**Background**
A public training and repair agency welds brackets and small frames in its district workshops. Skilled welders are scarce there, so it is tendering for welding robot arms, each with a two-axis positioner that turns the work under the torch. Operators step up to the table to load it. The halls are shared and their floors may not be drilled.

**Goals**
- Six-axis arm: 6 kg at the tool face, centred up to 100 mm in front of it; 1439 mm reach from the waist axis to the wrist.
- Positioner: 200 kg of work, with its centre of gravity up to 200 mm above the table and 100 mm off its axis. Work is up to 450 mm across. Tilt at least 80° each way, and turn through a full circle.
- Weld with the agency's existing source, 350 A at 60% duty.
- After a motor change, a fitter restores that axis's zero without measuring equipment.

**Constraints**
- 120 cells a year. A middle-priced product: purchase cost counts heavily, but so do repairs over many years.
- Floor space 1.6 × 2.3 m, apart from the arm's sweep and the supply cables. Mass at most 1000 kg without work. No floor anchors.
- Any surface that operators step on carries a 100 kg person and gives grip.
- Tool face to ISO 9409-1-40-4-M6. Wire on 15 kg spools to ISO 544 S300.
- The controller, with its 200 V drives, and the welding source stand in separate cabinets.
- Indoor use among spatter, grinding dust and fumes. Robot safety to ISO 10218-1.
- The maker is a machine builder with a jobbing foundry behind it. It cannot grind gear teeth, and its tooling must pay for itself at this volume.

# The design

**What gravity asks of each axis**

The reach sets the links. A shoulder 155 mm in front of the waist axis, a 614 mm upper arm, and a wrist 640 mm forward of and 200 mm above the elbow give 155 + 614 + √(640² + 200²) = 1439 mm.

I estimate 16 kg for the upper arm, 16 for the elbow, 11 for forearm and wrist, and 9 for a wire feeder with its plate and cables. At the elbow the mass moments are about 13 kg m along the forearm and 8 across it, so the worst lean asks 9.81 × √(13² + 8²) ≈ 150 N m. With the upper arm level as well, the shoulder holds that and 9.81 × (16×0.3 + 42×0.614) ≈ 300 N m more, 450 N m in all. With the load hung 86 mm to the side, as the torch is, the wrist bend holds 6 × 9.81 × √(0.2² + 0.086²) = 13 N m of payload, and about 1 N m of its own parts.

The table top lies 120 mm above the tilt axis. The work's centre is then up to √(320² + 100²) = 335 mm from that axis: 200 × 9.81 × 0.335 = 660 N m. The table itself adds about 30.

**Standing on an undrilled floor**

Separate arm and positioner units would creep apart without anchors and spoil every program. Both therefore stand on one welded skid of 70 and 80 mm square tube, 1400 mm wide. The cell's 860 kg resists tipping sideways with about 860 × 9.81 × 0.7 = 5.9 kN m. Against it stand the shoulder's peak of 1.5 kN m and the swinging arm's push of up to 1.5 / 0.72 = 2.1 kN, 0.88 m above the floor, which adds 1.8 kN m.

A 320 mm pedestal lifts the shoulder to 880 mm above the floor, with the table at 655 mm. The two vertical axes are 1215 mm apart, so the wrist reaches past the table's centre, and turning the table brings its far side within reach.

**Drives without a balancer**

| Axis | Motor and ratio | Rated, N m | Asked, N m |
|---|---|---|---|
| Waist | 4 N m, 130:1 | 400 | acceleration only |
| Shoulder | 6.4 N m, 121:1 | 600 | 450 |
| Elbow | 2.4 N m, 161:1 | 167 | 150 |
| Roll | 0.64 N m, 87:1 | 33 | about 14 |
| Bend | 0.32 N m, 75:1 | 16 | about 14 |
| Twist | 0.32 N m, 50:1 | 11 | 5, with the load at the torch's 86 mm offset |
| Tilt | 6 N m, 153:1 | 730 | 690 |
| Table | 5 N m, 153:1 | 610 | 200 |

The shoulder has a quarter in hand, so a spring balancer would only add cost. The five large axes use bought cycloidal reducers, whose own bearings carry the links. The three wrist axes use strain-wave units, which are lighter. Every motor has a brake and an absolute encoder.

The wire spool and its drum weigh nearly 18 kg. On top of the elbow, a third of a metre above its axis, they would raise its load to about 9.81 × √(13² + 13.8²) = 186 N m, past the reducer's 167. They hang on the turret instead, and a 1.4 m conduit leads the wire to the feeder on the elbow.

**Wires inside, torch cable outside**

A waist motor on the axis would force the harness into a loop round the base. I set the motor 100 mm behind it and drive through 20 and 80 teeth of module 2. The harness then rises through a 44 mm pipe. A second spur pair leaves the roll axis hollow for the wrist's wires. It reaches 15 m/s and runs in oil.

The torch cable could pass through a hollow wrist. With its 12 mm hose and three 16 mm² cores it needs the 28 mm bore of a size 25 reducer. Two of those weigh 2.8 kg more than the size 17 units and add about 19 N m at the elbow, which uses up its rating. The cable therefore hangs outside in a loop, and a cranked holder keeps the torch clear of the forearm.

The two wrist motors lie inside the forearm. Belts take their drive forward, and a mitre pair turns the twist drive into the nose. Bend therefore also moves twist, and the controller must correct this.

**Two stands under the table**

An overhung tilt arm would leave one side open. With the work 100 mm off centre, it would put 200 × 9.81 × 0.35 = 690 N m of bending on the reducer's bearings. A second stand takes most of that away. Both stands and the web between them are one iron casting. The far stand drives. The near one holds a floating bearing, whose housing has 1 mm of play in its bore, takes its centre from the cradle and is then screwed tight. The two bores need not be machined in line.

**Getting 350 A off a turning table**

At 60% duty, 350 A heats like 350 × √0.6 = 271 A. That current must not return through reducer bearings. The table's steel flange is clamped between laminate faces, and six 20 mm laminate dowels drive it. A sprung brass shoe of 42 mm diameter runs on a copper ring under the table, at about 20 A/cm².

From the shoe, five 16 mm² cores leave through the hollow trunnion. They are clamped to a plate that turns with it, then roll on and off a saddle in a hanging loop, so tilting bends them without twist.

**Where motion ends**

Waist, shoulder, elbow and tilt each meet a 24 mm steel post in a urethane sleeve, a few degrees past their programmed range. Under the drives' peak torque alone the waist post is loaded worst: 1200 N m / 0.182 m = 6.6 kN at 50 mm from its socket, or about 240 MPa. C45 holds that. With a full table leaning on it, the tilt post sees more: (1960 + 690) N m / 0.135 m ≈ 20 kN at about 21 mm, or 300 MPa. That is close to the yield of C45. This post is therefore of pre-hardened 42CrMo4, like the gears, which yields above 600 MPa at 30 HRC, and a dimple in its end tells it from the others. It is still to be tested, and what its socket bears in a crash has to be worked out. A crash at full speed may bend the post, which is pressed in and can be replaced. Whether it still stops the axis has to be worked out.

**Patterns, plates and unground gears**

At 120 a year, I expect sand patterns to pay and permanent dies not to. The arm's moving links are A356 castings. Base, cradle and positioner frame, which the arm doesn't carry, are iron. Castings get 1.5° of draft and 3 mm of stock on machined faces. Sheet covers and brackets are laser-cut, and most round pieces are turned.

The four spur gears are cut from 42CrMo4 pre-hardened to 30 HRC, with the teeth hobbed last on the finished bore. Case-hardened teeth would distort and need grinding. I estimate 630 MPa on the waist gears' flanks at peak torque, still to be tested.

**Building and reopening it**

The skid is welded first, and its mounting seats are milled afterwards. The positioner is built up on it. Turret, waist reducer and base are joined on a bench and set on the pedestal. Upper arm, elbow, feeder and forearm follow. The harness is laid while the forearm's fork is still open. Then come the wrist and the covers, with spool and torch last. The spool drum and its bracket must come off before the shoulder motor can be withdrawn.

Each axis has reamed holes in both links for a gauge pin at zero. The twist axis uses a gauge with two pins.

**Check against the brief**

- Payload 6 kg: to be tested. Calculated torques are within rating, but the elbow's tenth in hand rests on estimated masses, which must be worked out from the drawn parts.
- Reach: met, 1439 mm.
- Table load 200 kg: to be tested. The tilt drive's 690 of 730 N m is no proof: so thin a margin rests on an assumed efficiency of 0.8 and the table's estimated 30 N m. Both must be confirmed, or a stronger motor fitted. The reducers' bearings and the laminate joint are unproven too.
- Work 450 mm across: met if it is centred on the table. The table is 500 mm, with only a few millimetres to the stands. Wider work must also clear the lifting eyes, 43 mm above the table top.
- Tilt and turn: met, 90° each way and 360° each way.
- 350 A at 60%: sized for it; heating and shoe wear to be tested. The feeder needs a 24 V, 5 A port on the existing source; the agency must be asked if it has one.
- Zero after a motor change: gauge holes provided on all eight axes; repeatability to be tested.
- Floor space: met, 1400 × 2076 mm. Mass: met, about 860 kg by estimate.
- No anchors: met for tipping; creep under hard stops to be tested.
- Stepping surface, strength: met by calculation. Without ribs the 5 mm deck would see about 86 MPa and dip about 7 mm, even with the load shared across the front strip. That is nearly twice the 1/200 of its 720 mm span usual for walkways, so a 40 × 6 mm rib is welded under each long free edge, from cross tube to cross tube. With 100 kg on one foot, a rib alone sees 981 × 720 / 4 / 1600 = 110 MPa, where S235 yields at 235, and dips about 1.1 mm. Midway between two ribs the sheet dips about 1.5 mm besides what they give. The six ribs weigh 8 kg.
- Stepping surface, grip: open on the positioner; elsewhere met as long as the coat on the pad under the pedestal is kept up. The deck has raised bars, but this pad is smooth, so its bare top gets a gritted epoxy coat, with the milled seat masked; it will need renewing where spatter burns it. The positioner's feet, 95 × 570 mm each, cover their 90 × 574 mm pads but for 2 mm at each end. The casting's feet and web are only painted; where operators can tread on them they need that coat too, which isn't in the model yet.
- Tool face, spool and 200 V drives: met, with four M6 on a 40 mm circle, room for the 300 × 103 mm spool, and 200 V motors.
- Spatter and dust: covers and seals fitted; to be tested.
- ISO 10218-1: to be assessed, including the stops at speed.
- Volume: processes chosen for 120 a year. Cost: not costed; parts, patterns and years of repairs must be priced before release.

Weak spots remain. At 185°/s the elbow motor turns at about 5000 rpm, while 750 W at 2.4 N m means 3000. The arm's other motors also pass their rated speed, so top speeds need checking against the motors' curves. In the corners of bend and twist the torch cable is strained, and programs should not dwell there. That stays open: the cable's loop must be reworked or the two axes' ranges cut. The 30 HRC gears will wear sooner than case-hardened, ground ones; their life is still to be calculated.

design.py (build123d, millimetres) builds the pieces and their assembly, and ends with product, the parts list, where each made piece names the folder of its shop programs. Its other words: bodies: what moves as one, the first standing still; joins: how the copies of a body hold; joints: a tree, each at 0 in the pose drawn; stops: copies that meet at the end of a range; couples: gears, screws, belts and cables; springs: their two ends; cables: drawn only; order: each copy with the way it comes from, and how far; show: about six seconds of the product at work; yearly: how many are made in a year; spec: the ratings, loads, sizes and flows of such a product; drives: what moves each axis; tools: tool points with their payload; harnesses: wires and cables with their ends, holds and runs, cut to length. Part 1 of 5:

FILE: design.py
"""Arc welding cell: a six-axis arm (6 kg, 1439 mm) on a pedestal and a two-axis positioner (200 kg) on one floor frame."""

import math
from collections import defaultdict, namedtuple
from functools import cache

from build123d import *


# ---------------------------------------------------------------- Axes
J2_OUT, J2_UP = 155, 470
ARM_L, ELBOW_UP, FOREARM_L, WRIST_L = 614, 200, 640, 100
POSITIONER_Y, TILT_UP, TABLE_UP = -1215, 445, 120
# Degrees from the upright arm with level forearm; forward and down are positive.
POSE = {"J1": 17.5, "J2": 34, "J3": 3, "J4": -35, "J5": 78, "J6": 10, "E1": 0, "E2": 12}
# The controller's ranges. The stops of J1 to J3 and E1 are met 2 to 5 degrees further on.
TRAVEL = {"J1": (-165, 165), "J2": (-75, 135), "J3": (-170, 83), "J4": (-180, 180),
          "J5": (-130, 130), "J6": (-360, 360), "E1": (-90, 90), "E2": (-360, 360)}

# ---------------------------------------------------------------- Shop sizes
DRAFT, STOCK = 1.5, 3  # sand castings: degrees, and machining stock. The foundry delivers A356 as T6, and iron stress-relieved.
LEAD = 0.5  # lead-in chamfer
PLAY = 0.04  # comes off a spigot or shaft that slips into its seat
PRESS = 0.02  # interference of a bearing ring or dowel
SHEET, PANEL_T = 3, 4  # covers, and the panels that carry connectors
O_RING_CORD, GLAND, GROOVE_W = 2, 1.5, 3  # an O-ring is squeezed by a quarter
CORNER_GLAND = 1.4 * O_RING_CORD  # a chamfer that squeezes it by 18%
GASKET_T, GASKET_GAP = 1, 0.8
# At an axis's zero a gauge pin passes through two reamed holes, one in each link. The works measure what error is left.
ZERO_PIN, WRIST_ZERO_PIN = 6, 4
PITCH = {3: 0.5, 4: 0.7, 5: 0.8, 6: 1, 8: 1.25, 10: 1.5, 12: 1.75, 16: 2}
CLEAR = {3: 3.4, 4: 4.5, 5: 5.5, 6: 6.6, 8: 9, 10: 11, 12: 13.5, 16: 18}
HEAD = {3: 5.5, 4: 7, 5: 8.5, 6: 10, 8: 13, 10: 16, 12: 18, 16: 24}  # ISO 4762
WASHER_12, WASHER_16 = (13, 24, 2.5), (17, 30, 3)  # ISO 7089

# ---------------------------------------------------------------- Floor frame and pedestal
FRAME_W, FRAME_L, FRAME_BACK = 1400, 2070, 360
FRAME_MID = FRAME_BACK - FRAME_L / 2
TUBE, TUBE_WALL, TUBE_R = 80, 4, 6
RAIL_L, CROSS_L = FRAME_L, FRAME_W - 2 * TUBE
BEARER, BEARER_L = 70, 720
BAY_Y = (FRAME_BACK - TUBE - BEARER_L / 2, FRAME_BACK - FRAME_L + TUBE + BEARER_L / 2)
DECK_T, DECK_INSET = 5, 8
DECK_W = FRAME_W - 2 * DECK_INSET
DECK_SEAM = BAY_Y[1] + (BEARER_L + TUBE) / 2
DECK_RIB, RIB_INSET = (40, 6), 10  # height and thickness; its middle stands so far from the deck's free edge
TREAD, TREAD_H, TREAD_PITCH, TREAD_MARGIN = (30, 5), 1.5, 48, 24  # a bar's flat top; its middle keeps the margin from every edge
PLATE_T, RAW_PLATE_T = 20, 22  # the mounting faces are milled after welding
PAD_TOP = BEARER + PLATE_T
ROBOT_PAD, ROBOT_BEARER_X = (620, 716), 200
POSITIONER_PAD = (90, 574)
PEDESTAL_H, COLUMN, COLUMN_WALL, COLUMN_R = 320, 220, 8, 12
COLUMN_L = PEDESTAL_H - 2 * PLATE_T
FOOT, FOOT_T, FOOT_BOLTS = 330, 22, 260
DOWEL_D, DOWEL_IN, DOWEL_OUT, DOWEL_X, DOWEL_Y, PAD_DOWEL_X = 12, 14, 10, 145, 88, 28

# ---------------------------------------------------------------- Bought drives
Motor = namedtuple("Motor", "frame length spigot spigot_l circle m flange shaft shaft_l key cap grams name")
MOTOR_130 = Motor(130, 205, 110, 6, 145, 8, 12, 22, 55, 6, 45, 9600, "AC servo motor 130 frame 200 V 2 kW 6.4 N m")
MOTOR_110 = Motor(110, 165, 95, 6, 130, 8, 12, 19, 45, 6, 40, 5800, "AC servo motor 110 frame 200 V 1.2 kW 4 N m")
TILT_MOTOR = MOTOR_130._replace(grams=8600, name="AC servo motor 130 frame 200 V 1.5 kW 6 N m")
TABLE_MOTOR = MOTOR_110._replace(length=180, grams=6600, name="AC servo motor 110 frame 200 V 1.5 kW 5 N m")
MOTOR_80 = Motor(80, 128, 70, 5, 90, 6, 8, 19, 35, 6, 34, 3100, "AC servo motor 80 frame 200 V 750 W 2.4 N m")
MOTOR_60 = Motor(60, 115, 50, 3, 70, 5, 7, 14, 30, 5, 26, 1400, "AC servo motor 60 frame 200 V 200 W 0.64 N m")
MOTOR_40 = Motor(40, 96, 30, 2.5, 46, 4, 4, 8, 20, 0, 22, 650, "AC servo motor 40 frame 200 V 100 W 0.32 N m")
SHAFT_SHOULDER = 7
SOCKET_H, PLUG_L = 20, 42
POWER_PLUG, SIGNAL_PLUG, SMALL_PLUG = 23, 17, 12  # M23, M17 and M12 circular connectors

# Heights count from the output face. Bolts: (how many, circle, thread, first angle). All
Cycloid = namedtuple("Cycloid", "length carrier body flange z0 z1 case_bolts carrier_bolts ratio name")
RV_50C = Cycloid(68, 150, 182, 222, 29, 53, (8, 202, 10, 22.5), (6, 112, 12, 0), 31.54, "hollow cycloidal reducer RV-50C")
RV_60N = Cycloid(70, 126, 146, 183, 30, 50, (18, 160, 6, 10), (12, 88, 10, 15), 121, "cycloidal reducer RV-60N-121")
RV_20E = Cycloid(65, 105, 124, 145, 20, 40, (10, 135, 6, 0), (6, 74, 10, 0), 161, "cycloidal reducer RV-20E-161")
RV_80E = Cycloid(84, 140, 190, 222, 30, 52, (12, 206, 8, 15), (6, 110, 12, 0), 153, "cycloidal reducer RV-80E-153")
Wave = namedtuple("Wave", "length output body flange z0 z1 pilot case_bolts output_bolts ratio name")
WAVE_25 = Wave(52, 86, 110, 110, 14, 34, 86, (12, 102, 4, 15), (8, 64, 5, 22.5), 50, "hollow strain wave reducer size 25, 50:1")
WAVE_17 = Wave(31, 38, 63, 79, 21, 29, 48, (6, 71, 4, 30), (6, 26, 4, 30), 50, "strain wave reducer size 17, 50:1, with input shaft")
WAVE_25_BORE, WAVE_25_SLEEVE, WAVE_17_SHOULDER, WAVE_17_SHAFT = 28, 68, 34, 47
INPUT_REACH = {"J2": 121, "J3": 76, "E1": 98, "E2": 140}  # from the motor's face to the input gear's tip
CARRIER_RING = {RV_60N: 103, RV_20E: 50, RV_80E: 129}  # bore of the O-ring under the carrier's face
CASE_START, SEAT = 8, 3  # a carrier stands proud of its case, and sits so deep in its link

# ---------------------------------------------------------------- Base and J1 (heights above the robot's foot)
DRUM_D, DRUM_H, NECK_D, BASE_H = 306, 218, 284, 268
BOX_BACK, BOX_W, BOX_H = -275, 272, 152
BASE_ROOM_D, WELL_D = 272, 246
DECK_UNDER, J1_CARRIER_Z = 172, 193
PANEL, PANEL_Z, WINDOW = (240, 134), 76, (206, 102)
PIPE_D, PIPE_BORE, PIPE_L, PIPE_FLANGE, PIPE_BOLTS = 50, 44, 143, (78, 4), (4, 68, 4, 45)
J1_MODULE, J1_TEETH = 2, (20, 80)
J1_MOTOR_X = -J1_MODULE * sum(J1_TEETH) / 2
CENTRE_GEAR_Z, CENTRE_GEAR_W, CENTRE_BOLTS = 282, 16, (6, 84, 5, 0)
CENTRE_BEARING, CENTRE_BEARING_Z, PIPE_SEAL = (60, 78, 10), 301, (50, 65, 8)
PINION_Z, PINION_W = 280, 20
J1_STOP_R, J1_STOP_ANGLE, J1_STOP_Z = 182, 120, 190
J1_GREASE_R, J1_GREASE_ANGLE, J1_GREASE_Z, J1_GREASE_RING = 66, 15, 181, 8
CARRIER_DOWEL_D = 10
# A stop post is a solid pin, pressed into a deep socket. It holds its drive's peak torque; in a crash it bends, and is renewed.
POST_D, POST_L, SLEEVE_D, SLEEVE_L = 24, 110, 32, 40
BASE_SOCKET, ARM_SOCKET = 50, POST_L - SLEEVE_L

# ---------------------------------------------------------------- Turret and J2 (x forward, y to the robot's left)
TURRET_D, TURRET_UNDER, TURRET_LIP, TURRET_TOP = 316, 272, 292, 326
EAR_R, EAR_Y, J2_MOTOR_Y = 105, -75, 25
J2_CARRIER_Y, J2_WALL = -30, 18
GUARD_FRONT, GUARD_SIDE, GUARD_TOP, GUARD_WALL, GUARD_FLOOR = 192, 232, 402, 16, 12
SPOOL_X, SPOOL_Z, SPOOL_D, SPOOL_W, SPOOL_GAP = -20, 385, 312, 132, 12
SPOOL_BOLTS, BRACKET_T = (3, 50, 8, 0), 6

# ---------------------------------------------------------------- Upper arm (z along it)
HUB_R, TOP_HUB_R, SHANK_W = 107, 76, 104
ARM_IN, ARM_OUT, ARM_WALL = -108, -176, 11
ARM_MID = (ARM_IN + ARM_OUT) / 2
ARM_FACE, ARM_COVER_Y = -105, -178
J2_RECESS, J2_RECESS_Y, J3_RECESS, J3_RECESS_Y = 178, -116, 108, -135
J2_STOP_R, J3_STOP_R, J2_OVERRUN, BUTTRESS_W = 140, 100, 3, 40
J2_ZERO, J3_ZERO = (-116, -10), (62, 62)  # the zero holes, from their axes
CORE_HOLE_D, CORE_HOLE_Z = 32, (215, 330, 445)
ARM_CLAMP_X, ARM_CLAMP_Z = -6, 275
LIFTING_X, LIFTING_Z, LIFTING_R = -70, 232, 25
LIFTING_Y = ARM_IN + 5  # the feeder and its conduit pass over the lifting lug when the forearm swings back

# ---------------------------------------------------------------- Elbow and J4 (x along the forearm)
BARREL_R, J3_MOTOR_Y = 78, 2
J3_CARRIER_Y = ARM_FACE - SEAT
WEB_RIGHT, WEB_LEFT = -62, 34
GEARBOX_R, GEARBOX_BACK, GEARBOX_FRONT, LOBE_R, LOBE_FRONT = 70, 155, 236, 44, 185
J4_MODULE, J4_TEETH, J4_MOTOR_ANGLE = 1, (60, 104), -24
J4_CENTRES = J4_MODULE * sum(J4_TEETH) / 2
LOBE_Y = J4_CENTRES * math.cos(math.radians(J4_MOTOR_ANGLE))
LOBE_DROP = -J4_CENTRES * math.sin(math.radians(J4_MOTOR_ANGLE))
J4_OUTPUT_X, J4_GEAR_X, J4_GEAR_W, J4_GEAR_BOLTS = 248, 163, 12, (6, 36, 3, 0)
GEAR_ROOM, PINION_ROOM = (110, 33), (66, 23)  # diameter and depth
J4_RING_D, J4_RING_T, J4_RING_GRIP, J4_RING_BOLTS = 134, 6, 2.8, (4, 124, 3, 45)
GEAR_COVER_T, TUBE_SEAL = 10, (25, 35, 7)
GUARD_TUBE_L = J4_OUTPUT_X - GEARBOX_BACK + GEAR_COVER_T + 6
GUARD_TUBE_BORE, CABLE_CAP_L, CABLE_CAP_FLANGE, CABLE_CAP_BOLTS = 20, 140, (60, 6), (3, 50, 4, 60)
CABLE_GLAND_M, CABLE_GLAND_PITCH, CABLE_GLAND_IN, CABLE_GLAND_L = 16, 1.5, 8, 25  # EN 62444
FEEDER_PAD_Z = 272
FEEDER_Z = FEEDER_PAD_Z + BRACKET_T
FEEDER_FLOOR, FEEDER_L = 8, 236
WIRE_Y, WIRE_Z, EURO_X = -80, 322, 145  # the welding wire's line through the feeder

# ---------------------------------------------------------------- Forearm and wrist
NECK_X, NECK_WALL_X, FORE_NECK_D = J4_OUTPUT_X - 5, 262, 90
SHOULDER_X, FORE_H, FORK_R, SIDE_Y = 350, 100, 48, 58
CROTCH_X, FORK_GAP = 548, 81
CHEEK_X = 570  # from here on, where the wrist swings, the fork's inner faces are milled
FORE_ROOM = (92, 82)
J4_ZERO_R, J5_ZERO_R = 61.5, 37
COVER_X, COVER_R, COVER_H, COVER_WALL = 398, 43.5, 22, 3.5
BELT_PITCH, BELT_W, BELT_Y = 3, 6, 67.5
SMALL_PULLEY, LARGE_PULLEY, PULLEY_Y = 24, 36, 61
J5_CENTRES, J6_CENTRES = 124.4, 219  # belts of 339 and 510
MOTOR_PLATE, MOTOR_PLATE_T = (56, 68), 4
J5_OUTPUT_Y, J6_OUTPUT_X = 27, 72
WRIST_R, WRIST_W = 42, 78
NOSE_X = J6_OUTPUT_X - WAVE_17.z1
NOSE_CAP_L = 35
J5_BEARING, SHAFT_BEARING = (30, 42, 7), (8, 19, 6)
J5_FLOAT = 0.5  # the reducer alone locates the wrist: the bearing opposite is free in its seat
J5_SEAL, J6_SEAL, SHAFT_SEAL = (63, 72, 5), (50, 62, 7), (8, 16, 5)
TRUNNION_Y, TRUNNION_BOLTS = -56, (4, 53, 4, 45)
MITRE_MODULE, MITRE_TEETH, MITRE_BACK = 1.5, 20, 37
MITRE_SHIM = (8, 14, 1)  # DIN 988, picked to give the pair its backlash
FLANGE_D, FLANGE_BOLTS, FLANGE_PILOT, FLANGE_DOWEL = 50, (4, 40, 6, 45), 25, 6  # ISO 9409-1-40-4-M6

# ---------------------------------------------------------------- Torch
SENSOR_D, SENSOR_L, SENSOR_BOLTS = 63, 60, (4, 44, 5, 0)
# The holder is cranked forward so far that torch and cable pass the forearm at every turn of J6, with J5 at either end.
HOLDER_T, HOLDER_CRANK, TORCH_OFFSET, TORCH_D = 14, 64, 86, 38
TORCH_BACK, TORCH_BEND, TORCH_TIP, TORCH_ANGLE = 28, 135, 118, 45

# ---------------------------------------------------------------- Positioner (x along the tilt axis)
STAND_IN, STAND_OUT, STAND_R, STAND_HALF, STAND_KNEE, STAND_WALL = 256, 342, 125, 226, 140, 16
FOOT_END, STAND_FOOT_T, STAND_BOLT_X, STAND_BOLT_Y = 285, 26, 297, 254
WEB_UNDER, WEB_H, WEB_WAIST = 4, 45, 105
CRADLE_END, CRADLE_D, CRADLE_TOP, CRADLE_ARM_W = 252, 270, 58, 110
TABLE_D, TABLE_T, TABLE_CIRCLES = 500, 19, ((190, 6), (290, 6), (410, 12))
TILT_CARRIER_X, TILT_FLANGE_L = -CRADLE_END + SEAT, 54
TABLE_CARRIER_Z, TABLE_MOTOR_Z = 35, -140
# The table's flange is clamped to the hub between two laminate faces, and driven by laminate dowels. The table roofs this joint over.
# Each M8 is tightened to 9 kN on its conical washer, which puts about 10 MPa on the laminate.
INSULATOR_T, TABLE_PILOT, HUB_BOLTS = 5, 50, (12, 130, 8, 15)
DRIVE_DOWELS, DRIVE_DOWEL_IN, DRIVE_DOWEL_L = (6, 96, 20, 30), 10, 23  # how many, circle, diameter, first angle
TABLE_FLANGE_D, TABLE_FLANGE_L, TABLE_FLANGE_FLOOR, TABLE_BOLTS = 224, 21, 9, (6, 196, 10, 30)
CUP_D, CUP_FLOOR, CLAMP_RING, BUSH_D = 168, 3, (100, 160, 6), 11
CONICAL_WASHER = (8.4, 18, 2)  # DIN 6796, drawn pressed flat
HUB_TOP = TABLE_UP - TABLE_T - TABLE_FLANGE_L - INSULATOR_T
IDLER_BEARING, IDLER_BEARING_X, IDLER_BORE, IDLER_BOLTS = (80, 110, 16), 262, 44, (6, 62, 6, 0)
IDLER_SPIGOT, HUB_D, IDLER_FLOAT = 76, 148, 0.8  # the idler bearing floats so far each way
# The idler's housing has play in the stand: it takes its centre from the cradle, and is then screwed tight.
IDLER_X, IDLER_BODY, IDLER_FLANGE, IDLER_PLAY, HOUSING_BOLTS = 272, (124, 10.5), (160, 9), 1, (6, 142, 6, 30)
E1_ZERO_R, E2_ZERO_R = 92, 232
# A stop post stands in the far stand, under the tilt reducer. Two horns on the cradle meet it before the cables' loop is taut.
E1_STOP_R, E1_OVERRUN, HORN_X, HORN_W, HORN_TIP_H = 135, 3, -232, 32, 24
# The cradle's cables are clamped on a plate that turns with the trunnion. From there they roll on and off a saddle, in a hanging loop.
LOOP_PLATE_X, LOOP_PLATE_T, LOOP_PLATE_BOLTS = 290, 5, (3, IDLER_BOLTS[1], 5, 30)
LOOP_R, LOOP_D, LOOP_START, SADDLE_ANGLE, SADDLE_H, SADDLE_WALL = 70, 23, 65, 210, 35, 11
# The shoe runs on the copper ring in conductive grease, at 20 A r.m.s. a square centimetre.
SHOE_X, SHOE_D, SHOE_STEM, SHOE_SOLE, SHOE_SPRING_L = 172, 30, 18, (42, 6), 21
SHOE_KEY_D, SHOE_KEY_L, SHOE_KEY_IN, SHOE_KEY_Z = 5, 10, 8, 34  # a pin in a keyway keeps the shoe from turning
SLIP_RING, SLIP_RING_BOLTS = (252, 392, 3), (12, 272, 5, 15)
EYE_X, EYE_Z, EYE_TURN, EYE_M, EYE_SHANK = 286, 572, -22, 8, 13
EYE_RING, EYE_BORE, EYE_COLLAR = 36, 20, (20, 6)  # DIN 580 M8
NAME_PLATE, NAME_PLATE_Z = (170, 50), 260
WORK_UP, WORK_WALL = 38, 6

# ---------------------------------------------------------------- Cable clamps: DIN 3015-1 group, bore, screw spacing, length, heights of axis and screw seats
Clamp = namedtuple("Clamp", "group bore span length up grip")
LARGE_CLAMP, LOOP_CLAMP, SMALL_CLAMP = Clamp("4", 28, 40, 59, 21, 34), Clamp("3", 22, 33, 50, 18, 30), Clamp("1A", 12, 20, 37, 13.5, 21)
CLAMPS = {"Harness clamp": LARGE_CLAMP, "Return clamp": LOOP_CLAMP, "Branch clamp": SMALL_CLAMP}
CLAMP_W = 30
LOCK_WASHER = (6.4, 11, 0.7)  # DIN 6798 A
TIE_POST_M, TIE_POST_L = 6, 80


# ================================================================ Modelling aids
WAYS = {"+X": (1, 0, 0), "-X": (-1, 0, 0), "+Y": (0, 1, 0), "-Y": (0, -1, 0), "+Z": (0, 0, 1), "-Z": (0, 0, -1)}
HERE, FLIP, CUT = Location(), Rot(180, 0, 0), Mode.SUBTRACT


def facing(x, y, z, way="+Z"):
    """A place on a face, with its z axis pointing out of the metal."""
    return Location(Plane((x, y, z), x_dir=WAYS["+Y" if "X" in way else "+X"], z_dir=WAYS[way]))


def up(z):
    return Pos(0, 0, z)


def polar(r, angle):
    return r * math.cos(math.radians(angle)), r * math.sin(math.radians(angle))


def many(at):
    return at if isinstance(at, list) else [at]


def each(places, shift):
    return [at * then for at in many(places) for then in many(shift)]


def spots(at, points):
    return each(at, [Pos(x, y) for x, y in points])


def ring(at, bolts):
    count, circle, _, first = bolts
    return spots(at, [polar(circle / 2, first + 360 * k / count) for k in range(count)])


def corners(at, w, h):
    return spots(at, [(i * w / 2, j * h / 2) for i in (-1, 1) for j in (-1, 1)])


def pair(at, span):
    return spots(at, [(0, -span / 2), (0, span / 2)])


def disc(d):
    with BuildSketch() as sketch:
        Circle(d / 2)
    return sketch.sketch


def oblong(w, h, r=0):
    with BuildSketch() as sketch:
        RectangleRounded(w, h, r) if r else Rectangle(w, h)
    return sketch.sketch


def rounded(*points):
    """A polygon through (x, y, corner radius), counter-clockwise."""
    with BuildSketch() as sketch:
        Polygon(*[p[:2] for p in points], align=None)
        for x, y, r in points:
            if r:
                fillet(sketch.vertices().sort_by_distance((x, y, 0))[0], r)
    return sketch.sketch


def belt(*wheels):
    """The outline of a band laid counter-clockwise round circles (x, y, r); a negative r presses it in from outside."""
    normals = []
    for (x0, y0, r0), (x1, y1, r1) in zip(wheels, wheels[1:] + wheels[:1]):
        normals.append(math.degrees(math.atan2(y1 - y0, x1 - x0) - math.acos((r0 - r1) / math.hypot(x1 - x0, y1 - y0))))
    arcs = []
    for (x, y, r), start, end in zip(wheels, normals[-1:] + normals, normals):
        sweep_angle = (end - start) % 360 - (360 if r < 0 else 0)
        arcs.append([Vector(x, y) + Vector(*polar(r, start + sweep_angle * k / 2)) for k in range(3)])
    with BuildSketch() as sketch:
        with BuildLine():
            for arc, following in zip(arcs, arcs[1:] + arcs[:1]):
                ThreePointArc(*arc)
                Line(arc[-1], following[0])
        make_face()
    return sketch.sketch


def pad(at, sketch, height, edge=0, slope=0, mode=Mode.ADD):
    """Extrudes a sketch from each place, with draft and a rounded far edge if given."""
    with BuildPart() as lump:
        extrude(sketch, amount=height, dir=(0, 0, 1))
        if slope:
            draft([f for f in lump.faces() if abs(f.normal_at().Z) < 0.5], Plane.XY, math.copysign(slope, height))
        if edge:
            fillet(lump.edges().group_by(Axis.Z)[-1 if height > 0 else 0], edge)
    add([place * lump.part for place in many(at)], mode=mode)


def boss(at, sketch, height, edge=0, mode=Mode.ADD):
    """A cast pad or pocket."""
    pad(at, sketch, height, edge, DRAFT, mode)


def rod(at, d, height, mode=Mode.ADD):
    pad(at, disc(d), height, mode=mode)


def contour(steps, side, lead=LEAD):
    """The (r, z) corners of a row of (diameter, length) steps, with each free edge chamfered. side: 1 outside, -1 inside."""
    points, z = [], 0
    for k, (d, length) in enumerate(steps):
        r = d / 2
        free = [lead and d > 0 and (not 0 <= n < len(steps) or side * (d - steps[n][0]) > 3 * lead) for n in (k - 1, k + 1)]
        points += [(r - side * lead, z), (r, z + lead)] if free[0] else [(r, z)]
        z += length
        points += [(r, z - lead), (r - side * lead, z)] if free[1] else [(r, z)]
    return points


Turned = namedtuple("Turned", "steps bores lead", defaults=((), LEAD))


def spin(points, at=HERE, mode=Mode.ADD):
    """Revolves an (r, z) outline about the place's axis."""
    with BuildPart() as lump:
        with BuildSketch(Plane.XZ):
            Polygon(*points, align=None)
        revolve(axis=Axis.Z)
    add([place * lump.part for place in many(at)], mode=mode)


def turn(shape, at=HERE):
    length = sum(step[1] for step in shape.steps)
    spin(contour(shape.steps, 1, shape.lead) + contour(shape.bores or [(0, length)], -1, shape.lead)[::-1], at)


# Machined features. Each stands at its mouth; a size is a diameter or (width, height, corner radius).
Feature = namedtuple("Feature", "kind name places size depth over lead pitch", defaults=(0, 0, 0))


def flat(name, at, size, over=STOCK + 1):
    return Feature("flat", name, many(at), size, 0, over)


def spot_face(name, at, d, over=STOCK + 1):
    return Feature("spot", name, many(at), d, 0, over)


def pocket(name, at, size, depth, over=0):
    return Feature("pocket", name, many(at), size, depth, over)


def seat(name, at, d, depth, lead=LEAD):
    """An H7 bore."""
    return Feature("seat", name, many(at), d, depth, 0, lead)


def drilled(name, at, d, depth):
    return Feature("drill", name, many(at), d, depth)


def reamed(name, at, d, depth):
    return Feature("ream", name, many(at), d, depth)


def tapped(name, at, m, depth, pitch=None):
    return Feature("tap", name, many(at), m, depth, pitch=pitch or PITCH[m])


def groove(at, bore):
    """For an O-ring in a face."""
    return Feature("groove", "O-ring", many(at), bore + O_RING_CORD, GLAND)


def case_seat(name, at, unit):
    """Takes a reducer's back end, with an O-ring on its floor."""
    return seat(name, at, back_end(unit), unit.length - unit.z1 + GLAND)


def back_end(unit):
    return unit.pilot if isinstance(unit, Wave) else unit.body


def grease_ports(at, depth):
    """Inlet or outlet of a grease bath; M6 takes a DIN 71412 nipple."""
    return [tapped("grease ports", at, 6, 10), drilled("grease ways", at, 5, depth)]


def pilot_hole(feature):
    """Diameter and full depth of the drill that goes before a tap or reamer."""
    if feature.kind == "tap":
        return round(feature.size - feature.pitch + 0.01, 1), feature.depth + 2 * feature.pitch
    return (feature.size - 0.2, feature.depth + 0.5) if feature.kind == "ream" else (feature.size, feature.depth)


def machine(features):
    for f in features:
        if f.kind == "groove":
            inner, outer = (f.size - GROOVE_W) / 2, (f.size + GROOVE_W) / 2
            spin([(inner, -f.depth), (outer, -f.depth), (outer, 0), (inner, 0)], f.places, CUT)
            continue
        sketch = oblong(*f.size) if isinstance(f.size, tuple) else disc(f.size)
        pad(each(f.places, up(f.over)), sketch, -f.over - f.depth, mode=CUT)
        if f.kind in ("tap", "ream"):
            d, depth = pilot_hole(f)
            rod(f.places, d, -depth, CUT)
        if f.lead:
            spin([(0, -f.lead), (f.size / 2, -f.lead), (f.size / 2 + f.lead, 0), (0, 0)], f.places, CUT)


def finished(blank, features):
    with BuildPart() as piece:
        add(blank)
        machine(features)
    return piece.part


def turned(shape, features=()):
    with BuildPart() as piece:
        turn(shape)
        machine(features)
    return piece.part


def plate(outline, thickness, *cutouts):
    """A laser-cut blank. Each cut-out is (places, size)."""
    with BuildPart() as piece:
        pad(HERE, outline, thickness)
        for places, size in cutouts:
            pad(places, oblong(*size) if isinstance(size, tuple) else disc(size), thickness, mode=CUT)
    return piece.part


def core(at, *bores):
    """The cored hole for a row of (diameter, depth) bores, with stock left all round."""
    depth = -STOCK
    for d, length in bores:
        depth += length
        pad(at * up(10), disc(d - 2 * STOCK), -10 - depth, 3)


def cored(skin, room):
    with BuildPart() as casting:
        add(skin)
        add(room, mode=CUT)
    return casting.part


def tooth_gap(module, teeth, backlash):
    """The gap between two 20 degree involute teeth, about the x axis."""
    pitch_r = module * teeth / 2
    base_r = pitch_r * math.cos(math.radians(20))

    def unrolled(r):
        angle = math.acos(min(base_r / r, 1))
        return math.tan(angle) - angle

    radii = [pitch_r + module * k for k in (-1.25, -0.9, -0.55, -0.3, 0, 0.35, 0.7, 1.1)]
    flank = [polar(r, math.degrees((math.pi * module / 2 + backlash) / (2 * pitch_r) + unrolled(r) - unrolled(pitch_r))) for r in radii]
    other = [(x, -y) for x, y in flank]
    with BuildSketch() as gap:
        with BuildLine():
            Spline(*other)
            Polyline(other[-1], (radii[-1] + module, 0), flank[-1])
            Spline(*flank[::-1])
            Line(flank[0], other[0])
        make_face()
    return gap.sketch


BACKLASH = 0.05  # of the module, on each wheel


def cut_teeth(module, teeth, z, width):
    """Spur teeth, one of them on the x axis."""
    gaps = [Rot(0, 0, 360 * (k + 0.5) / teeth) * up(z) for k in range(teeth)]
    pad(gaps, tooth_gap(module, teeth, BACKLASH * module), width, mode=CUT)


def keyway_top(motor):
    """DIN 6885: from the axis to the floor of the hub's keyway."""
    return motor.shaft / 2 + motor.key / 2 - 0.2


def cut_keyway(motor, z, length):
    pad(Pos(keyway_top(motor) / 2, 0, z), oblong(keyway_top(motor), motor.key), length, mode=CUT)


def motor_bolts(at, motor):
    return ring(at, (2 if motor is MOTOR_40 else 4, motor.circle, motor.m, 45))


def motor_seat(at, motor, depth):
    """Spigot bore, with a corner groove for the O-ring, and the four threads."""
    return [seat("motor spigot", at, motor.spigot, depth, CORNER_GLAND), tapped("motor screws", motor_bolts(at, motor), motor.m, 2 * motor.m + 2)]


BASE = up(PAD_TOP + PEDESTAL_H) * Rot(0, 0, -90)
TURRET = BASE * Rot(0, 0, POSE["J1"])
ARM = TURRET * Pos(J2_OUT, 0, J2_UP) * Rot(0, POSE["J2"], 0)
ELBOW = ARM * up(ARM_L) * Rot(0, POSE["J3"], 0)
FOREARM = ELBOW * up(ELBOW_UP) * Rot(POSE["J4"], 0, 0)
WRIST = FOREARM * Pos(FOREARM_L, 0, 0) * Rot(0, POSE["J5"], 0)
TOOL = WRIST * facing(WRIST_L, 0, 0, "+X") * Rot(0, 0, POSE["J6"])
TORCH = TOOL * Pos(TORCH_OFFSET, 0, SENSOR_L + HOLDER_CRANK)
STAND = Pos(0, POSITIONER_Y, PAD_TOP)
CRADLE = STAND * up(TILT_UP) * Rot(POSE["E1"], 0, 0)
TABLE = CRADLE * Rot(0, 0, POSE["E2"])


# ================================================================ Floor frame and pedestal
def box_tube(side, wall, r, length):
    with BuildPart() as tube:
        with BuildSketch():
            RectangleRounded(side, side, r)
            RectangleRounded(side - 2 * wall, side - 2 * wall, r - wall, mode=CUT)
        extrude(amount=length / 2, both=True)
    return tube.part


# The frame is a skid: it stands on the floor by the cell's weight, and is not anchored. It is lifted bare, by eyes in the pads' threads.
RAIL_X = (FRAME_W - TUBE) / 2


def make_rail():
    return box_tube(TUBE, TUBE_WALL, TUBE_R, RAIL_L)


def make_cross_tube():
    return box_tube(TUBE, TUBE_WALL, TUBE_R, CROSS_L)


def make_bearer():
    return box_tube(BEARER, TUBE_WALL, TUBE_R, BEARER_L)


def make_pedestal_column():
    return box_tube(COLUMN, COLUMN_WALL, COLUMN_R, COLUMN_L)


def make_rail_cap():
    return plate(oblong(TUBE - TUBE_WALL, TUBE - TUBE_WALL, TUBE_R), SHEET, (Pos(0, -26), 5))


POSITIONER_PADS = spots(Pos(0, POSITIONER_Y), [(-STAND_BOLT_X, 0), (STAND_BOLT_X, 0)])
Deck = namedtuple("Deck", "front back windows window")
FRONT_DECK = Deck(FRAME_BACK - FRAME_L + DECK_INSET, DECK_SEAM, POSITIONER_PADS, tuple(side + 2 for side in POSITIONER_PAD))
REAR_DECK = Deck(DECK_SEAM, FRAME_BACK - DECK_INSET, [Pos(0, BAY_Y[0])], tuple(side + 2 for side in ROBOT_PAD))
# A rib under each long free edge of the deck bears 100 kg on one foot. It reaches from one cross tube to the next.
DECK_RIBS = [facing(at.position.X + side * (deck.window[0] / 2 + RIB_INSET) - DECK_RIB[1] / 2, y, TUBE - DECK_RIB[0] / 2, "+X")
             for deck, y in zip((REAR_DECK, FRONT_DECK), BAY_Y) for at in deck.windows for side in (-1, 1)]


def make_deck_rib():
    return plate(oblong(BEARER_L, DECK_RIB[0]), DECK_RIB[1])


def treads(deck):
    """(x, y, angle) of each raised bar. Neighbours lie crosswise, and the pattern runs on over the seam."""
    def has_room(x, y):
        on_sheet = abs(x) <= DECK_W / 2 - TREAD_MARGIN and deck.front + TREAD_MARGIN <= y <= deck.back - TREAD_MARGIN
        w, h = (side / 2 + TREAD_MARGIN for side in deck.window)
        return on_sheet and all(abs(x - at.position.X) >= w or abs(y - at.position.Y) >= h for at in deck.windows)

    steps = range(-FRAME_L // TREAD_PITCH, FRAME_L // TREAD_PITCH)
    grid = [((i + 0.5) * TREAD_PITCH, DECK_SEAM + (j + 0.5) * TREAD_PITCH, 45 + 90 * ((i + j) % 2)) for j in steps for i in steps]
    return [bar for bar in grid if has_room(*bar[:2])]


def chequer_plate(deck):
    with BuildPart() as bar:
        pad(HERE, oblong(*(side + 2 * TREAD_H for side in TREAD)), TREAD_H, slope=45)
    root, *flanks = bar.faces().sort_by(Axis.Z)
    blank = plate(Pos(0, (deck.front + deck.back) / 2) * oblong(DECK_W, deck.back - deck.front), DECK_T, (deck.windows, deck.window))
    underside, *skin, top = blank.faces().sort_by(Axis.Z)
    # The bar is patterned on both faces, as a ridge above and as its hollow below, and the faces are knit.
    for face, z in ((underside, 0), (top, DECK_T)):
        places = [Pos(x, y, z) * Rot(0, 0, angle) for x, y, angle in treads(deck)]
        skin += [Face(face.outer_wire(), [*face.inner_wires(), *[at * root.wire() for at in places]])]
        skin += [at * flank for at in places for flank in flanks]
    with BuildPart() as sheet:
        add(Solid(Shell(skin)), clean=False)
    return sheet.part


def make_front_deck():
    return chequer_plate(FRONT_DECK)


def make_rear_deck():
    return chequer_plate(REAR_DECK)


FOOT_HOLES = corners(up(PLATE_T), FOOT_BOLTS, FOOT_BOLTS)
DOWELS, PEDESTAL_DOWELS, PAD_DOWEL = pair(Pos(DOWEL_X, 0), 2 * DOWEL_Y), pair(HERE, 2 * DOWEL_X), Pos(PAD_DOWEL_X, STAND_BOLT_Y)
PEDESTAL_SEAT = Pos(0, -BAY_Y[0], PLATE_T)
ROBOT_PAD_CUTS = [
    pocket("pedestal seat", PEDESTAL_SEAT * up(RAW_PLATE_T - PLATE_T), (FOOT + 4, FOOT + 4, 8), RAW_PLATE_T - PLATE_T),
    tapped("pedestal bolts", corners(PEDESTAL_SEAT, FOOT_BOLTS, FOOT_BOLTS), 16, PLATE_T),
    reamed("dowels", each(PEDESTAL_SEAT, PEDESTAL_DOWELS), DOWEL_D, DOWEL_IN),
]
POSITIONER_PAD_CUTS = [
    tapped("positioner bolts", pair(up(RAW_PLATE_T), 2 * STAND_BOLT_Y), 16, RAW_PLATE_T),
    flat("foot seats", pair(up(PLATE_T), 2 * STAND_BOLT_Y), (POSITIONER_PAD[0] + 12, 76, 5)),
    reamed("dowel", PAD_DOWEL * up(PLATE_T), DOWEL_D, DOWEL_IN),
]
PEDESTAL_FOOT_CUTS = [
    flat("sole", FLIP, (FOOT + 10, FOOT + 10, 10)),
    drilled("pedestal bolts", corners(FLIP, FOOT_BOLTS, FOOT_BOLTS), CLEAR[16], PLATE_T),
    reamed("dowels", each(PEDESTAL_DOWELS, FLIP), DOWEL_D, DOWEL_OUT + 2),
]
PEDESTAL_HEAD_CUTS = [
    flat("robot seat", up(PLATE_T), (FOOT, FOOT, 10)),
    tapped("robot bolts", FOOT_HOLES, 16, PLATE_T),
    reamed("dowels", each(DOWELS, up(PLATE_T)), DOWEL_D, DOWEL_IN),
]


def make_robot_pad(cuts=ROBOT_PAD_CUTS):
    return finished(plate(oblong(*ROBOT_PAD, 20), RAW_PLATE_T), cuts)


def make_positioner_pad(cuts=POSITIONER_PAD_CUTS):
    return finished(plate(oblong(*POSITIONER_PAD, 6), RAW_PLATE_T), cuts)


def make_pedestal_foot(cuts=PEDESTAL_FOOT_CUTS):
    return finished(up(PLATE_T - RAW_PLATE_T) * plate(oblong(FOOT, FOOT, 8), RAW_PLATE_T, (HERE, 60)), cuts)


def make_pedestal_head(cuts=PEDESTAL_HEAD_CUTS):
    return finished(plate(oblong(FOOT - 10, FOOT - 10, 8), RAW_PLATE_T, (HERE, 60)), cuts)


# ================================================================ Base
BASE_BOTTOM = facing(0, 0, 0, "-Z")
BASE_DECK = up(J1_CARRIER_Z + SEAT)
J1_CARRIER_SCREWS = ring(facing(0, 0, DECK_UNDER, "-Z"), RV_50C.carrier_bolts)
PANEL_FACE = facing(BOX_BACK, 0, PANEL_Z, "-X")
PANEL_SCREWS = spots(HERE, [(i * (PANEL[0] / 2 - 8), j * (PANEL[1] / 2 - 7)) for i in (-1, 0, 1) for j in (-1, 1)])
J1_STOP = facing(*polar(J1_STOP_R, J1_STOP_ANGLE), J1_STOP_Z)
BASE_CLAMP, BASE_EARTH = (facing(-96, 0, z, "-X") for z in (70, 114))  # their screws face the panel's window
FOOT_SEATS = corners(up(FOOT_T - 2), FOOT_BOLTS, FOOT_BOLTS)
# Grease goes in at the drum's front, rises through the reducer and leaves at the turret's top.
J1_INLET = Rot(0, 0, J1_GREASE_ANGLE) * facing(DRUM_D / 2 - 4, 0, J1_GREASE_Z, "+X")
J1_GREASE_WAY = Pos(*polar(J1_GREASE_R, J1_GREASE_ANGLE))
CARRIER_DOWEL, J1_ZERO = Pos(*polar(RV_50C.carrier_bolts[1] / 2, 90)), Pos(*polar(132, -125))
BASE_CUTS = [
    flat("neck", up(BASE_H), NECK_D + 10),
    flat("deck", BASE_DECK, 180),
    seat("J1 carrier", BASE_DECK, RV_50C.carrier, SEAT),
    pocket("cable way", up(J1_CARRIER_Z), PIPE_FLANGE[0] + 4, J1_CARRIER_Z - DECK_UNDER + STOCK + 1),
    drilled("carrier screws", ring(up(J1_CARRIER_Z), RV_50C.carrier_bolts), CLEAR[12], J1_CARRIER_Z - DECK_UNDER),
    flat("stop boss", J1_STOP, 44),
    groove(J1_GREASE_WAY * up(J1_CARRIER_Z), J1_GREASE_RING),
    drilled("grease way", J1_GREASE_WAY * up(J1_CARRIER_Z), 5, J1_CARRIER_Z - J1_GREASE_Z),
    reamed("carrier dowel", CARRIER_DOWEL * up(J1_CARRIER_Z), CARRIER_DOWEL_D, 10),
    reamed("zero hole", J1_ZERO * up(BASE_H), ZERO_PIN, 12),
    spot_face("foot bolts", FOOT_SEATS, WASHER_16[1] + 2),
    flat("foot", BASE_BOTTOM * Pos(-55, 0), (470, 400, 10)),
    spot_face("carrier screws", J1_CARRIER_SCREWS, WASHER_12[1] + 2),
    drilled("foot bolts", corners(BASE_BOTTOM, FOOT_BOLTS, FOOT_BOLTS), CLEAR[16], FOOT_T),
    reamed("dowels", each(DOWELS, FLIP), DOWEL_D, DOWEL_OUT + 2),
    flat("panel face", PANEL_FACE, (BOX_W + 20, BOX_H + 30, 10), 6),
    tapped("panel screws", each(PANEL_FACE, PANEL_SCREWS), 5, 10),
]
BASE_JIG_HOLES = [
    reamed("stop post", J1_STOP, POST_D, BASE_SOCKET),
    tapped("grease inlet", J1_INLET, 10, 14),
    drilled("grease way", J1_INLET, 7, DRUM_D / 2 - J1_GREASE_R),
    tapped("cable clamp", pair(BASE_CLAMP, LARGE_CLAMP.span), 6, 16),
    tapped("earth screw", BASE_EARTH, 6, 12),
]


@cache
def base_skin():
    parting = up(-STOCK)
    back, half = BOX_BACK - 5.5, BOX_W / 2
    with BuildPart() as skin:
        boss(parting, oblong(FOOT, FOOT, 14), FOOT_T + STOCK, 4)
        boss(parting, disc(DRUM_D), DRUM_H + STOCK, 4)
        fillet([e for e in skin.edges().filter_by(GeomType.CIRCLE).filter_by_position(Axis.Z, FOOT_T - 1, FOOT_T + 1) if e.radius > 100], 6)
        boss(up(DRUM_H), disc(NECK_D), BASE_H + STOCK - DRUM_H)
        # Connector box, waisted to leave the rear bolts free
        box = rounded((-60, 106, 8), (-158, 106, 14), (-178, half, 14), (back, half, 14),
                      (back, -half, 14), (-178, -half, 14), (-158, -106, 14), (-60, -106, 8))
        boss(parting, box, BOX_H + STOCK, 3)
        boss(parting, belt((*polar(J1_STOP_R, J1_STOP_ANGLE), 29), (*polar(110, J1_STOP_ANGLE), 29)), J1_STOP_Z + STOCK - 1, 3)
        boss(J1_STOP * up(-1), disc(36), STOCK + 1)
    return skin.part


@cache
def base_room():
    """What the cores leave free: the room under the deck, the box and the reducer's well."""
    with BuildPart() as room:
        pad(up(-STOCK), disc(BASE_ROOM_D), DECK_UNDER + STOCK, 10)
        box = rounded((-60, 92, 0), (-166, 92, 14), (-186, 120, 14), (BOX_BACK + 14, 120, 10),
                      (BOX_BACK + 14, -120, 10), (-186, -120, 14), (-166, -92, 14), (-60, -92, 0))
        pad(up(10), box, BOX_H - 20)
        pad(PANEL_FACE * up(10), oblong(*WINDOW, 10), -30, mode=Mode.ADD)
        pad(Pos(BASE_CLAMP.position.X + 11.5, 0, 36), oblong(23, 34, 4), DECK_UNDER, mode=CUT)
        rod(up(DECK_UNDER), RV_50C.carrier, -STOCK, CUT)
        pad(up(BASE_H + STOCK), disc(WELL_D), J1_CARRIER_Z - 3 - BASE_H - STOCK, 8)
        rod(BASE_DECK * up(STOCK), 172, -20, CUT)
    return room.part


def make_base():
    return finished(cored(base_skin(), base_room()), BASE_CUTS + BASE_JIG_HOLES)


# Heavy-duty connectors of size 16B for power and 10B for signals: length of the body, cut-out and screws
Inlet = namedtuple("Inlet", "name length hole screws")
SIZE_16B, SIZE_10B = Inlet("Power connector", 93, (35, 86, 3), (32, 103)), Inlet("Connector", 73, (35, 65, 3), (32, 83))
BASE_INLETS = {SIZE_16B: Pos(-78, 0), SIZE_10B: Pos(-24, 0)}
SCREEN_BAR, SCREEN_BAR_SIZE, SCREEN_BAR_H, SCREEN_BAR_SPAN = Pos(-27, 0), (10, 76), 8, 66  # beside each signal connector
WELD_INLET, GAS_INLET, BATTERY_BOX, PANEL_EARTH = Pos(28, 24), Pos(28, -24), Pos(76, 0), Pos(8, -4)
BOARD, BOARD_T, BOARD_SCREWS, SPACER_L = (44, 84), 1.6, (34, 74), 10
BOARD_HOLE, BOARD_LEAD_HOLE = 3.2, 10
CONNECTOR_PANEL_CUTS = [
    *[tapped("connector", corners(at * up(PANEL_T), *size.screws), 4, PANEL_T) for size, at in BASE_INLETS.items()],
    tapped("earth screw", PANEL_EARTH * up(PANEL_T), 6, PANEL_T),
    tapped("screen bar", pair(BASE_INLETS[SIZE_10B] * SCREEN_BAR * up(PANEL_T), SCREEN_BAR_SPAN), 4, PANEL_T),
    tapped("battery box", pair(BATTERY_BOX * up(PANEL_T), 90), 4, PANEL_T),
    tapped("board spacers", corners(BATTERY_BOX * up(PANEL_T), *BOARD_SCREWS), 3, PANEL_T),
]


def make_connector_panel(cuts=CONNECTOR_PANEL_CUTS):
    return finished(plate(oblong(*PANEL, 6), PANEL_T, (PANEL_SCREWS, CLEAR[5]), *[(at, size.hole) for size, at in BASE_INLETS.items()],
                          (WELD_INLET, 24.4), (GAS_INLET, 14.4), (BATTERY_BOX, 12)), cuts)


def make_panel_gasket():
    return plate(oblong(*PANEL, 6), GASKET_T, (PANEL_SCREWS, CLEAR[5]), (HERE, (*WINDOW, 10)))


def make_battery_board():
    return plate(oblong(*BOARD), BOARD_T, (corners(HERE, *BOARD_SCREWS), BOARD_HOLE), (HERE, BOARD_LEAD_HOLE))


CABLE_PIPE = Turned([PIPE_FLANGE, (PIPE_D - PLAY, PIPE_L - PIPE_FLANGE[1])], [(PIPE_BORE, PIPE_L)], 1)
CABLE_PIPE_CUTS = [drilled("flange screws", ring(FLIP, PIPE_BOLTS), CLEAR[4], PIPE_FLANGE[1])]
STOP_POST = Turned([(POST_D + 2 * PRESS, POST_L)], (), 1)
TILT_STOP_POST_CUTS = [drilled("mark", up(POST_L), 6, 2)]  # tells this post, of stronger steel, from the others
STOP_SLEEVE = Turned([(SLEEVE_D, SLEEVE_L)], [(POST_D - 0.5, SLEEVE_L)], 0)


def make_cable_pipe():
    return turned(CABLE_PIPE, CABLE_PIPE_CUTS)


def make_stop_post():
    return turned(STOP_POST)


def make_tilt_stop_post():
    return turned(STOP_POST, TILT_STOP_POST_CUTS)


def make_stop_sleeve():
    return turned(STOP_SLEEVE)


# ================================================================ Spur gears of J1 and J4
J1_PINION_L = TURRET_TOP - SHAFT_SHOULDER - PINION_Z
CENTRE_GEAR_L = CENTRE_BEARING_Z + CENTRE_BEARING[2] - CENTRE_GEAR_Z
J4_GEAR_L = J4_OUTPUT_X - WAVE_25_SLEEVE + SEAT - J4_GEAR_X
J4_PINION_HUB = 10
J1_PINION = Turned([(J1_MODULE * (J1_TEETH[0] + 2), PINION_W), (32, J1_PINION_L - PINION_W)], [(MOTOR_110.shaft, J1_PINION_L)])
CENTRE_GEAR = Turned([(J1_MODULE * (J1_TEETH[1] + 2), CENTRE_GEAR_W), (65, 3), (CENTRE_BEARING[0] + PRESS / 2, CENTRE_BEARING[2])],
                     [(60, 4), (PIPE_D + 2, CENTRE_GEAR_L - 4)])
CENTRE_GEAR_CUTS = [pocket("screw heads", ring(up(CENTRE_GEAR_W), CENTRE_BOLTS), 10, 6),
                    drilled("screws", ring(up(CENTRE_GEAR_W - 6), CENTRE_BOLTS), CLEAR[5], CENTRE_GEAR_W - 6)]
J4_GEAR = Turned([(J4_MODULE * (J4_TEETH[1] + 2), J4_GEAR_W), (52, J4_GEAR_L - J4_GEAR_W)], [(44, J4_GEAR_L - SEAT - 6), (WAVE_25_BORE, 6), (44, SEAT)])
J4_GEAR_CUTS = [drilled("screws", ring(up(J4_GEAR_L - SEAT), J4_GEAR_BOLTS), CLEAR[3], 6)]
J4_PINION = Turned([(30, J4_PINION_HUB), (J4_MODULE * (J4_TEETH[0] + 2), J4_GEAR_W + 2)], [(MOTOR_60.shaft, J4_PINION_HUB + J4_GEAR_W + 2)])
J4_PINION_SCREW = facing(0, 15, J4_PINION_HUB / 2, "+Y")
J4_PINION_CUTS = [tapped("set screw", J4_PINION_SCREW, 4, 10)]


def make_j1_pinion():
    with BuildPart() as gear:
        turn(J1_PINION)
        cut_teeth(J1_MODULE, J1_TEETH[0], 0, PINION_W)
        cut_keyway(MOTOR_110, 0, J1_PINION_L)
    return gear.part

def make_centre_gear():
    with BuildPart() as gear:
        turn(CENTRE_GEAR)
        machine(CENTRE_GEAR_CUTS)
        cut_teeth(J1_MODULE, J1_TEETH[1], 0, CENTRE_GEAR_W)
    return gear.part


def make_j4_gear():
    with BuildPart() as gear:
        turn(J4_GEAR)
        machine(J4_GEAR_CUTS)
        cut_teeth(J4_MODULE, J4_TEETH[1], 0, J4_GEAR_W)
    return gear.part


def make_j4_pinion():
    with BuildPart() as gear:
        turn(J4_PINION)
        machine(J4_PINION_CUTS)
        cut_keyway(MOTOR_60, 0, J4_PINION.bores[0][1])
        cut_teeth(J4_MODULE, J4_TEETH[0], J4_PINION_HUB, J4_GEAR_W + 2)
    return gear.part


# ================================================================ Turret
J1_CASE_FACE = facing(0, 0, J1_CARRIER_Z + RV_50C.z1, "-Z")
J1_MOTOR_FACE = facing(J1_MOTOR_X, 0, TURRET_TOP)
J2_MOTOR_FACE = facing(J2_OUT, J2_MOTOR_Y, J2_UP, "+Y")
J2_CARRIER_FACE = facing(J2_OUT, J2_CARRIER_Y, J2_UP, "-Y")
J2_CARRIER_SCREWS = ring(facing(J2_OUT, J2_CARRIER_Y + J2_WALL, J2_UP, "+Y"), RV_60N.carrier_bolts)
GUARD_SCREWS = spots(up(TURRET_LIP), [(152, 62), (152, 190), (56, 190)])
TURRET_CLAMPS = [Pos(-14, -96, 377) * Rot(0, 0, 75), Pos(58, -201, 338) * Rot(0, -38, 0)]
BRANCH_CLAMP = Pos(-15, 92, TURRET_TOP + 20) * Rot(0, 0, 90)
J1_OUTLET = Pos(35, 62, TURRET_TOP - 1)
J2_INLET = facing(J2_OUT + EAR_R, 4, J2_UP, "+X")  # grease passes the reducer and leaves by the arm's hub
PIPE_SEAL_Z = CENTRE_BEARING_Z + CENTRE_BEARING[2] + 2


def from_below(z):
    return facing(0, 0, z, "-Z")


TURRET_CUTS = [
    flat("J1 case face", J1_CASE_FACE, 240),
    case_seat("J1 case", J1_CASE_FACE, RV_50C),
    pocket("gear room", J1_CASE_FACE * up(-16), 170, 38),
    seat("centre bearing", from_below(CENTRE_BEARING_Z - 1), CENTRE_BEARING[1] - PRESS, CENTRE_BEARING[2] + 1),  # warmed for fitting
    pocket("inner ring relief", from_below(PIPE_SEAL_Z - 2), 72, 2),
    seat("pipe seal", from_below(PIPE_SEAL_Z), PIPE_SEAL[1], PIPE_SEAL[2]),
    pocket("pipe", from_below(PIPE_SEAL_Z + PIPE_SEAL[2]), PIPE_D + 4, 6),
    tapped("J1 case screws", ring(J1_CASE_FACE, RV_50C.case_bolts), 10, 24),
    reamed("J1 zero hole", J1_ZERO * from_below(TURRET_UNDER), ZERO_PIN, TURRET_LIP - TURRET_UNDER + 1),
    flat("J1 motor face", J1_MOTOR_FACE, (128, 128, 12)),
    *motor_seat(J1_MOTOR_FACE, MOTOR_110, 7),
    pocket("pinion room", J1_MOTOR_FACE * up(-7), 50, TURRET_TOP - PINION_Z - 5),
    pocket("pinion nut", facing(J1_MOTOR_X, 0, PINION_Z - 2), 24, 11),
    flat("gate", facing(106, 236, TURRET_LIP - 10, "+Y"), (200, 40, 10)),
    flat("J2 motor face", J2_MOTOR_FACE, 180),
    *motor_seat(J2_MOTOR_FACE, MOTOR_130, J2_MOTOR_Y - J2_CARRIER_Y - J2_WALL),
    pocket("J2 input gear", J2_CARRIER_FACE * up(-J2_WALL) * FLIP, 42, J2_WALL + 1),
    drilled("J2 carrier screws", J2_CARRIER_SCREWS, CLEAR[10], J2_WALL),
    pocket("J2 reducer shroud", facing(J2_OUT, EAR_Y, J2_UP, "-Y"), RV_60N.flange + 3, J2_CARRIER_Y - SEAT - EAR_Y),
    seat("J2 carrier", J2_CARRIER_FACE * up(SEAT), RV_60N.carrier, SEAT),
    groove(J2_CARRIER_FACE, CARRIER_RING[RV_60N]),
    reamed("J2 zero hole", facing(J2_OUT, EAR_Y, J2_UP, "-Y") * Pos(*J2_ZERO), ZERO_PIN, BUTTRESS_W + 1),
]
TURRET_JIG_HOLES = [
    *grease_ports(J1_OUTLET, 26), *grease_ports(J2_INLET, 44),
    tapped("guard", GUARD_SCREWS, 8, TURRET_LIP - TURRET_UNDER),
    tapped("cable clamps", pair(TURRET_CLAMPS, LARGE_CLAMP.span) + pair(BRANCH_CLAMP, SMALL_CLAMP.span), 6, 16),
]


def buttress(end, side):
    """A stop of J2, on the ear's rim. The post meets it squarely, a little past that end of the travel."""
    face = side * SLEEVE_D / 2
    outline = [(face, 70, 0), (face + side * 78, 70, 0), (face + side * 78, 100, 0), (face + side * 26, J2_STOP_R + 12, 10), (face, J2_STOP_R + 12, 4)]
    return Pos(J2_OUT, J2_UP) * Rot(0, 0, -end - side * J2_OVERRUN) * rounded(*outline[::side])


@cache
def turret_skin():
    parting = up(TURRET_UNDER)
    with BuildPart() as ear:
        outline = belt((J2_OUT, J2_UP, EAR_R), (62, TURRET_UNDER + 14, 12), (174, TURRET_UNDER + 14, 12))
        pad(facing(0, J2_MOTOR_Y - 2, 0, "-Y"), outline, J2_MOTOR_Y - 2 - EAR_Y)
        fillet(ear.edges().group_by(Axis.Y)[0] + ear.edges().group_by(Axis.Y)[-1], 8)
        pad(J2_MOTOR_FACE * up(-2), disc(176), STOCK + 2)
        for end, side in zip(TRAVEL["J2"], (-1, 1)):
            pad(facing(0, EAR_Y, 0, "-Y"), buttress(end, side), -BUTTRESS_W)
        pad(facing(0, EAR_Y, 0, "-Y"), rounded((68, 302, 14), (156, 302, 14), (164, 364, 12), (68, 364, 14)), -76, 8, mode=CUT)
    with BuildPart() as skin:
        lip = belt((0, 0, TURRET_D / 2), (180, -68, 22), (180, 216, 22), (32, 216, 22))
        boss(parting, lip, TURRET_LIP - TURRET_UNDER, 5)
        boss(parting, disc(232), TURRET_TOP - 1 - TURRET_UNDER, 8)
        boss(parting, disc(234), J1_CASE_FACE.position.Z - STOCK - TURRET_UNDER)
        boss(parting * Pos(J1_MOTOR_X, 0), oblong(122, 122, 16), TURRET_TOP + STOCK - TURRET_UNDER)
        add(ear.part)
        # Outrigger for the conduit's clamp, with the J1 stop lug under it
        outrigger = rounded((40, -238, 10), (84, -238, 10), (84, -190, 10), (122, -172, 10), (122, -100, 10), (40, -70, 10))
        boss(parting, outrigger, TURRET_TOP - TURRET_UNDER, 5)
        with BuildPart():
            boss(Pos(61, -203, TURRET_TOP - 6), oblong(38, 62, 6), 32)
            split(bisect_by=Plane(TURRET_CLAMPS[1]), keep=Keep.BOTTOM)
        boss(Pos(81, -137, TURRET_TOP), oblong(54, 48, 12), TURRET_LIP - TURRET_TOP, 5, CUT)
        boss(parting * Rot(0, 0, J1_STOP_ANGLE - 180) * Pos(J1_STOP_R, 0), oblong(36, 36, 6), -42, 3)
        for clamp, size in ((TURRET_CLAMPS[0], (38, 68, 8)), (BRANCH_CLAMP, (36, 54, 8))):
            height = clamp.position.Z - TURRET_UNDER
            boss(clamp * up(-height), oblong(*size), height, 2)
    return skin.part


@cache
def turret_room():
    with BuildPart() as room:
        core(J1_CASE_FACE, (RV_50C.body, 17), (170, 37), (PIPE_D + 4, 40))
        core(J1_MOTOR_FACE, (50, 40))
        core(J2_MOTOR_FACE, (MOTOR_130.spigot, J2_MOTOR_Y - J2_CARRIER_Y - J2_WALL), (42, 40))
        pad(J2_MOTOR_FACE * up(-10), disc(126), -23, 6)
        core(facing(J2_OUT, EAR_Y, J2_UP, "-Y"), (RV_60N.flange + 3, J2_CARRIER_Y - SEAT - EAR_Y))
    return room.part


def make_turret():
    return finished(cored(turret_skin(), turret_room()), TURRET_CUTS + TURRET_JIG_HOLES)


GUARD_SOLE, GUARD_GRIP = TURRET_LIP + 1, GUARD_FLOOR - 1.5
GUARD_SIDE_FACE = facing(58, GUARD_SIDE, 350, "+Y")
SPOOL_BRACKET_SCREWS = corners(GUARD_SIDE_FACE, 36, 50)
GUARD_CUTS = [
    flat("feet", each(GUARD_SCREWS, FLIP), 36),
    drilled("screws", each(GUARD_SCREWS, FLIP), CLEAR[8], GUARD_FLOOR),
    spot_face("screw heads", each(GUARD_SCREWS, up(GUARD_GRIP)), HEAD[8] + 3),
    flat("bracket face", GUARD_SIDE_FACE, (90, 130, 10), 5),
    tapped("spool bracket", SPOOL_BRACKET_SCREWS, 8, GUARD_WALL + 2),
]
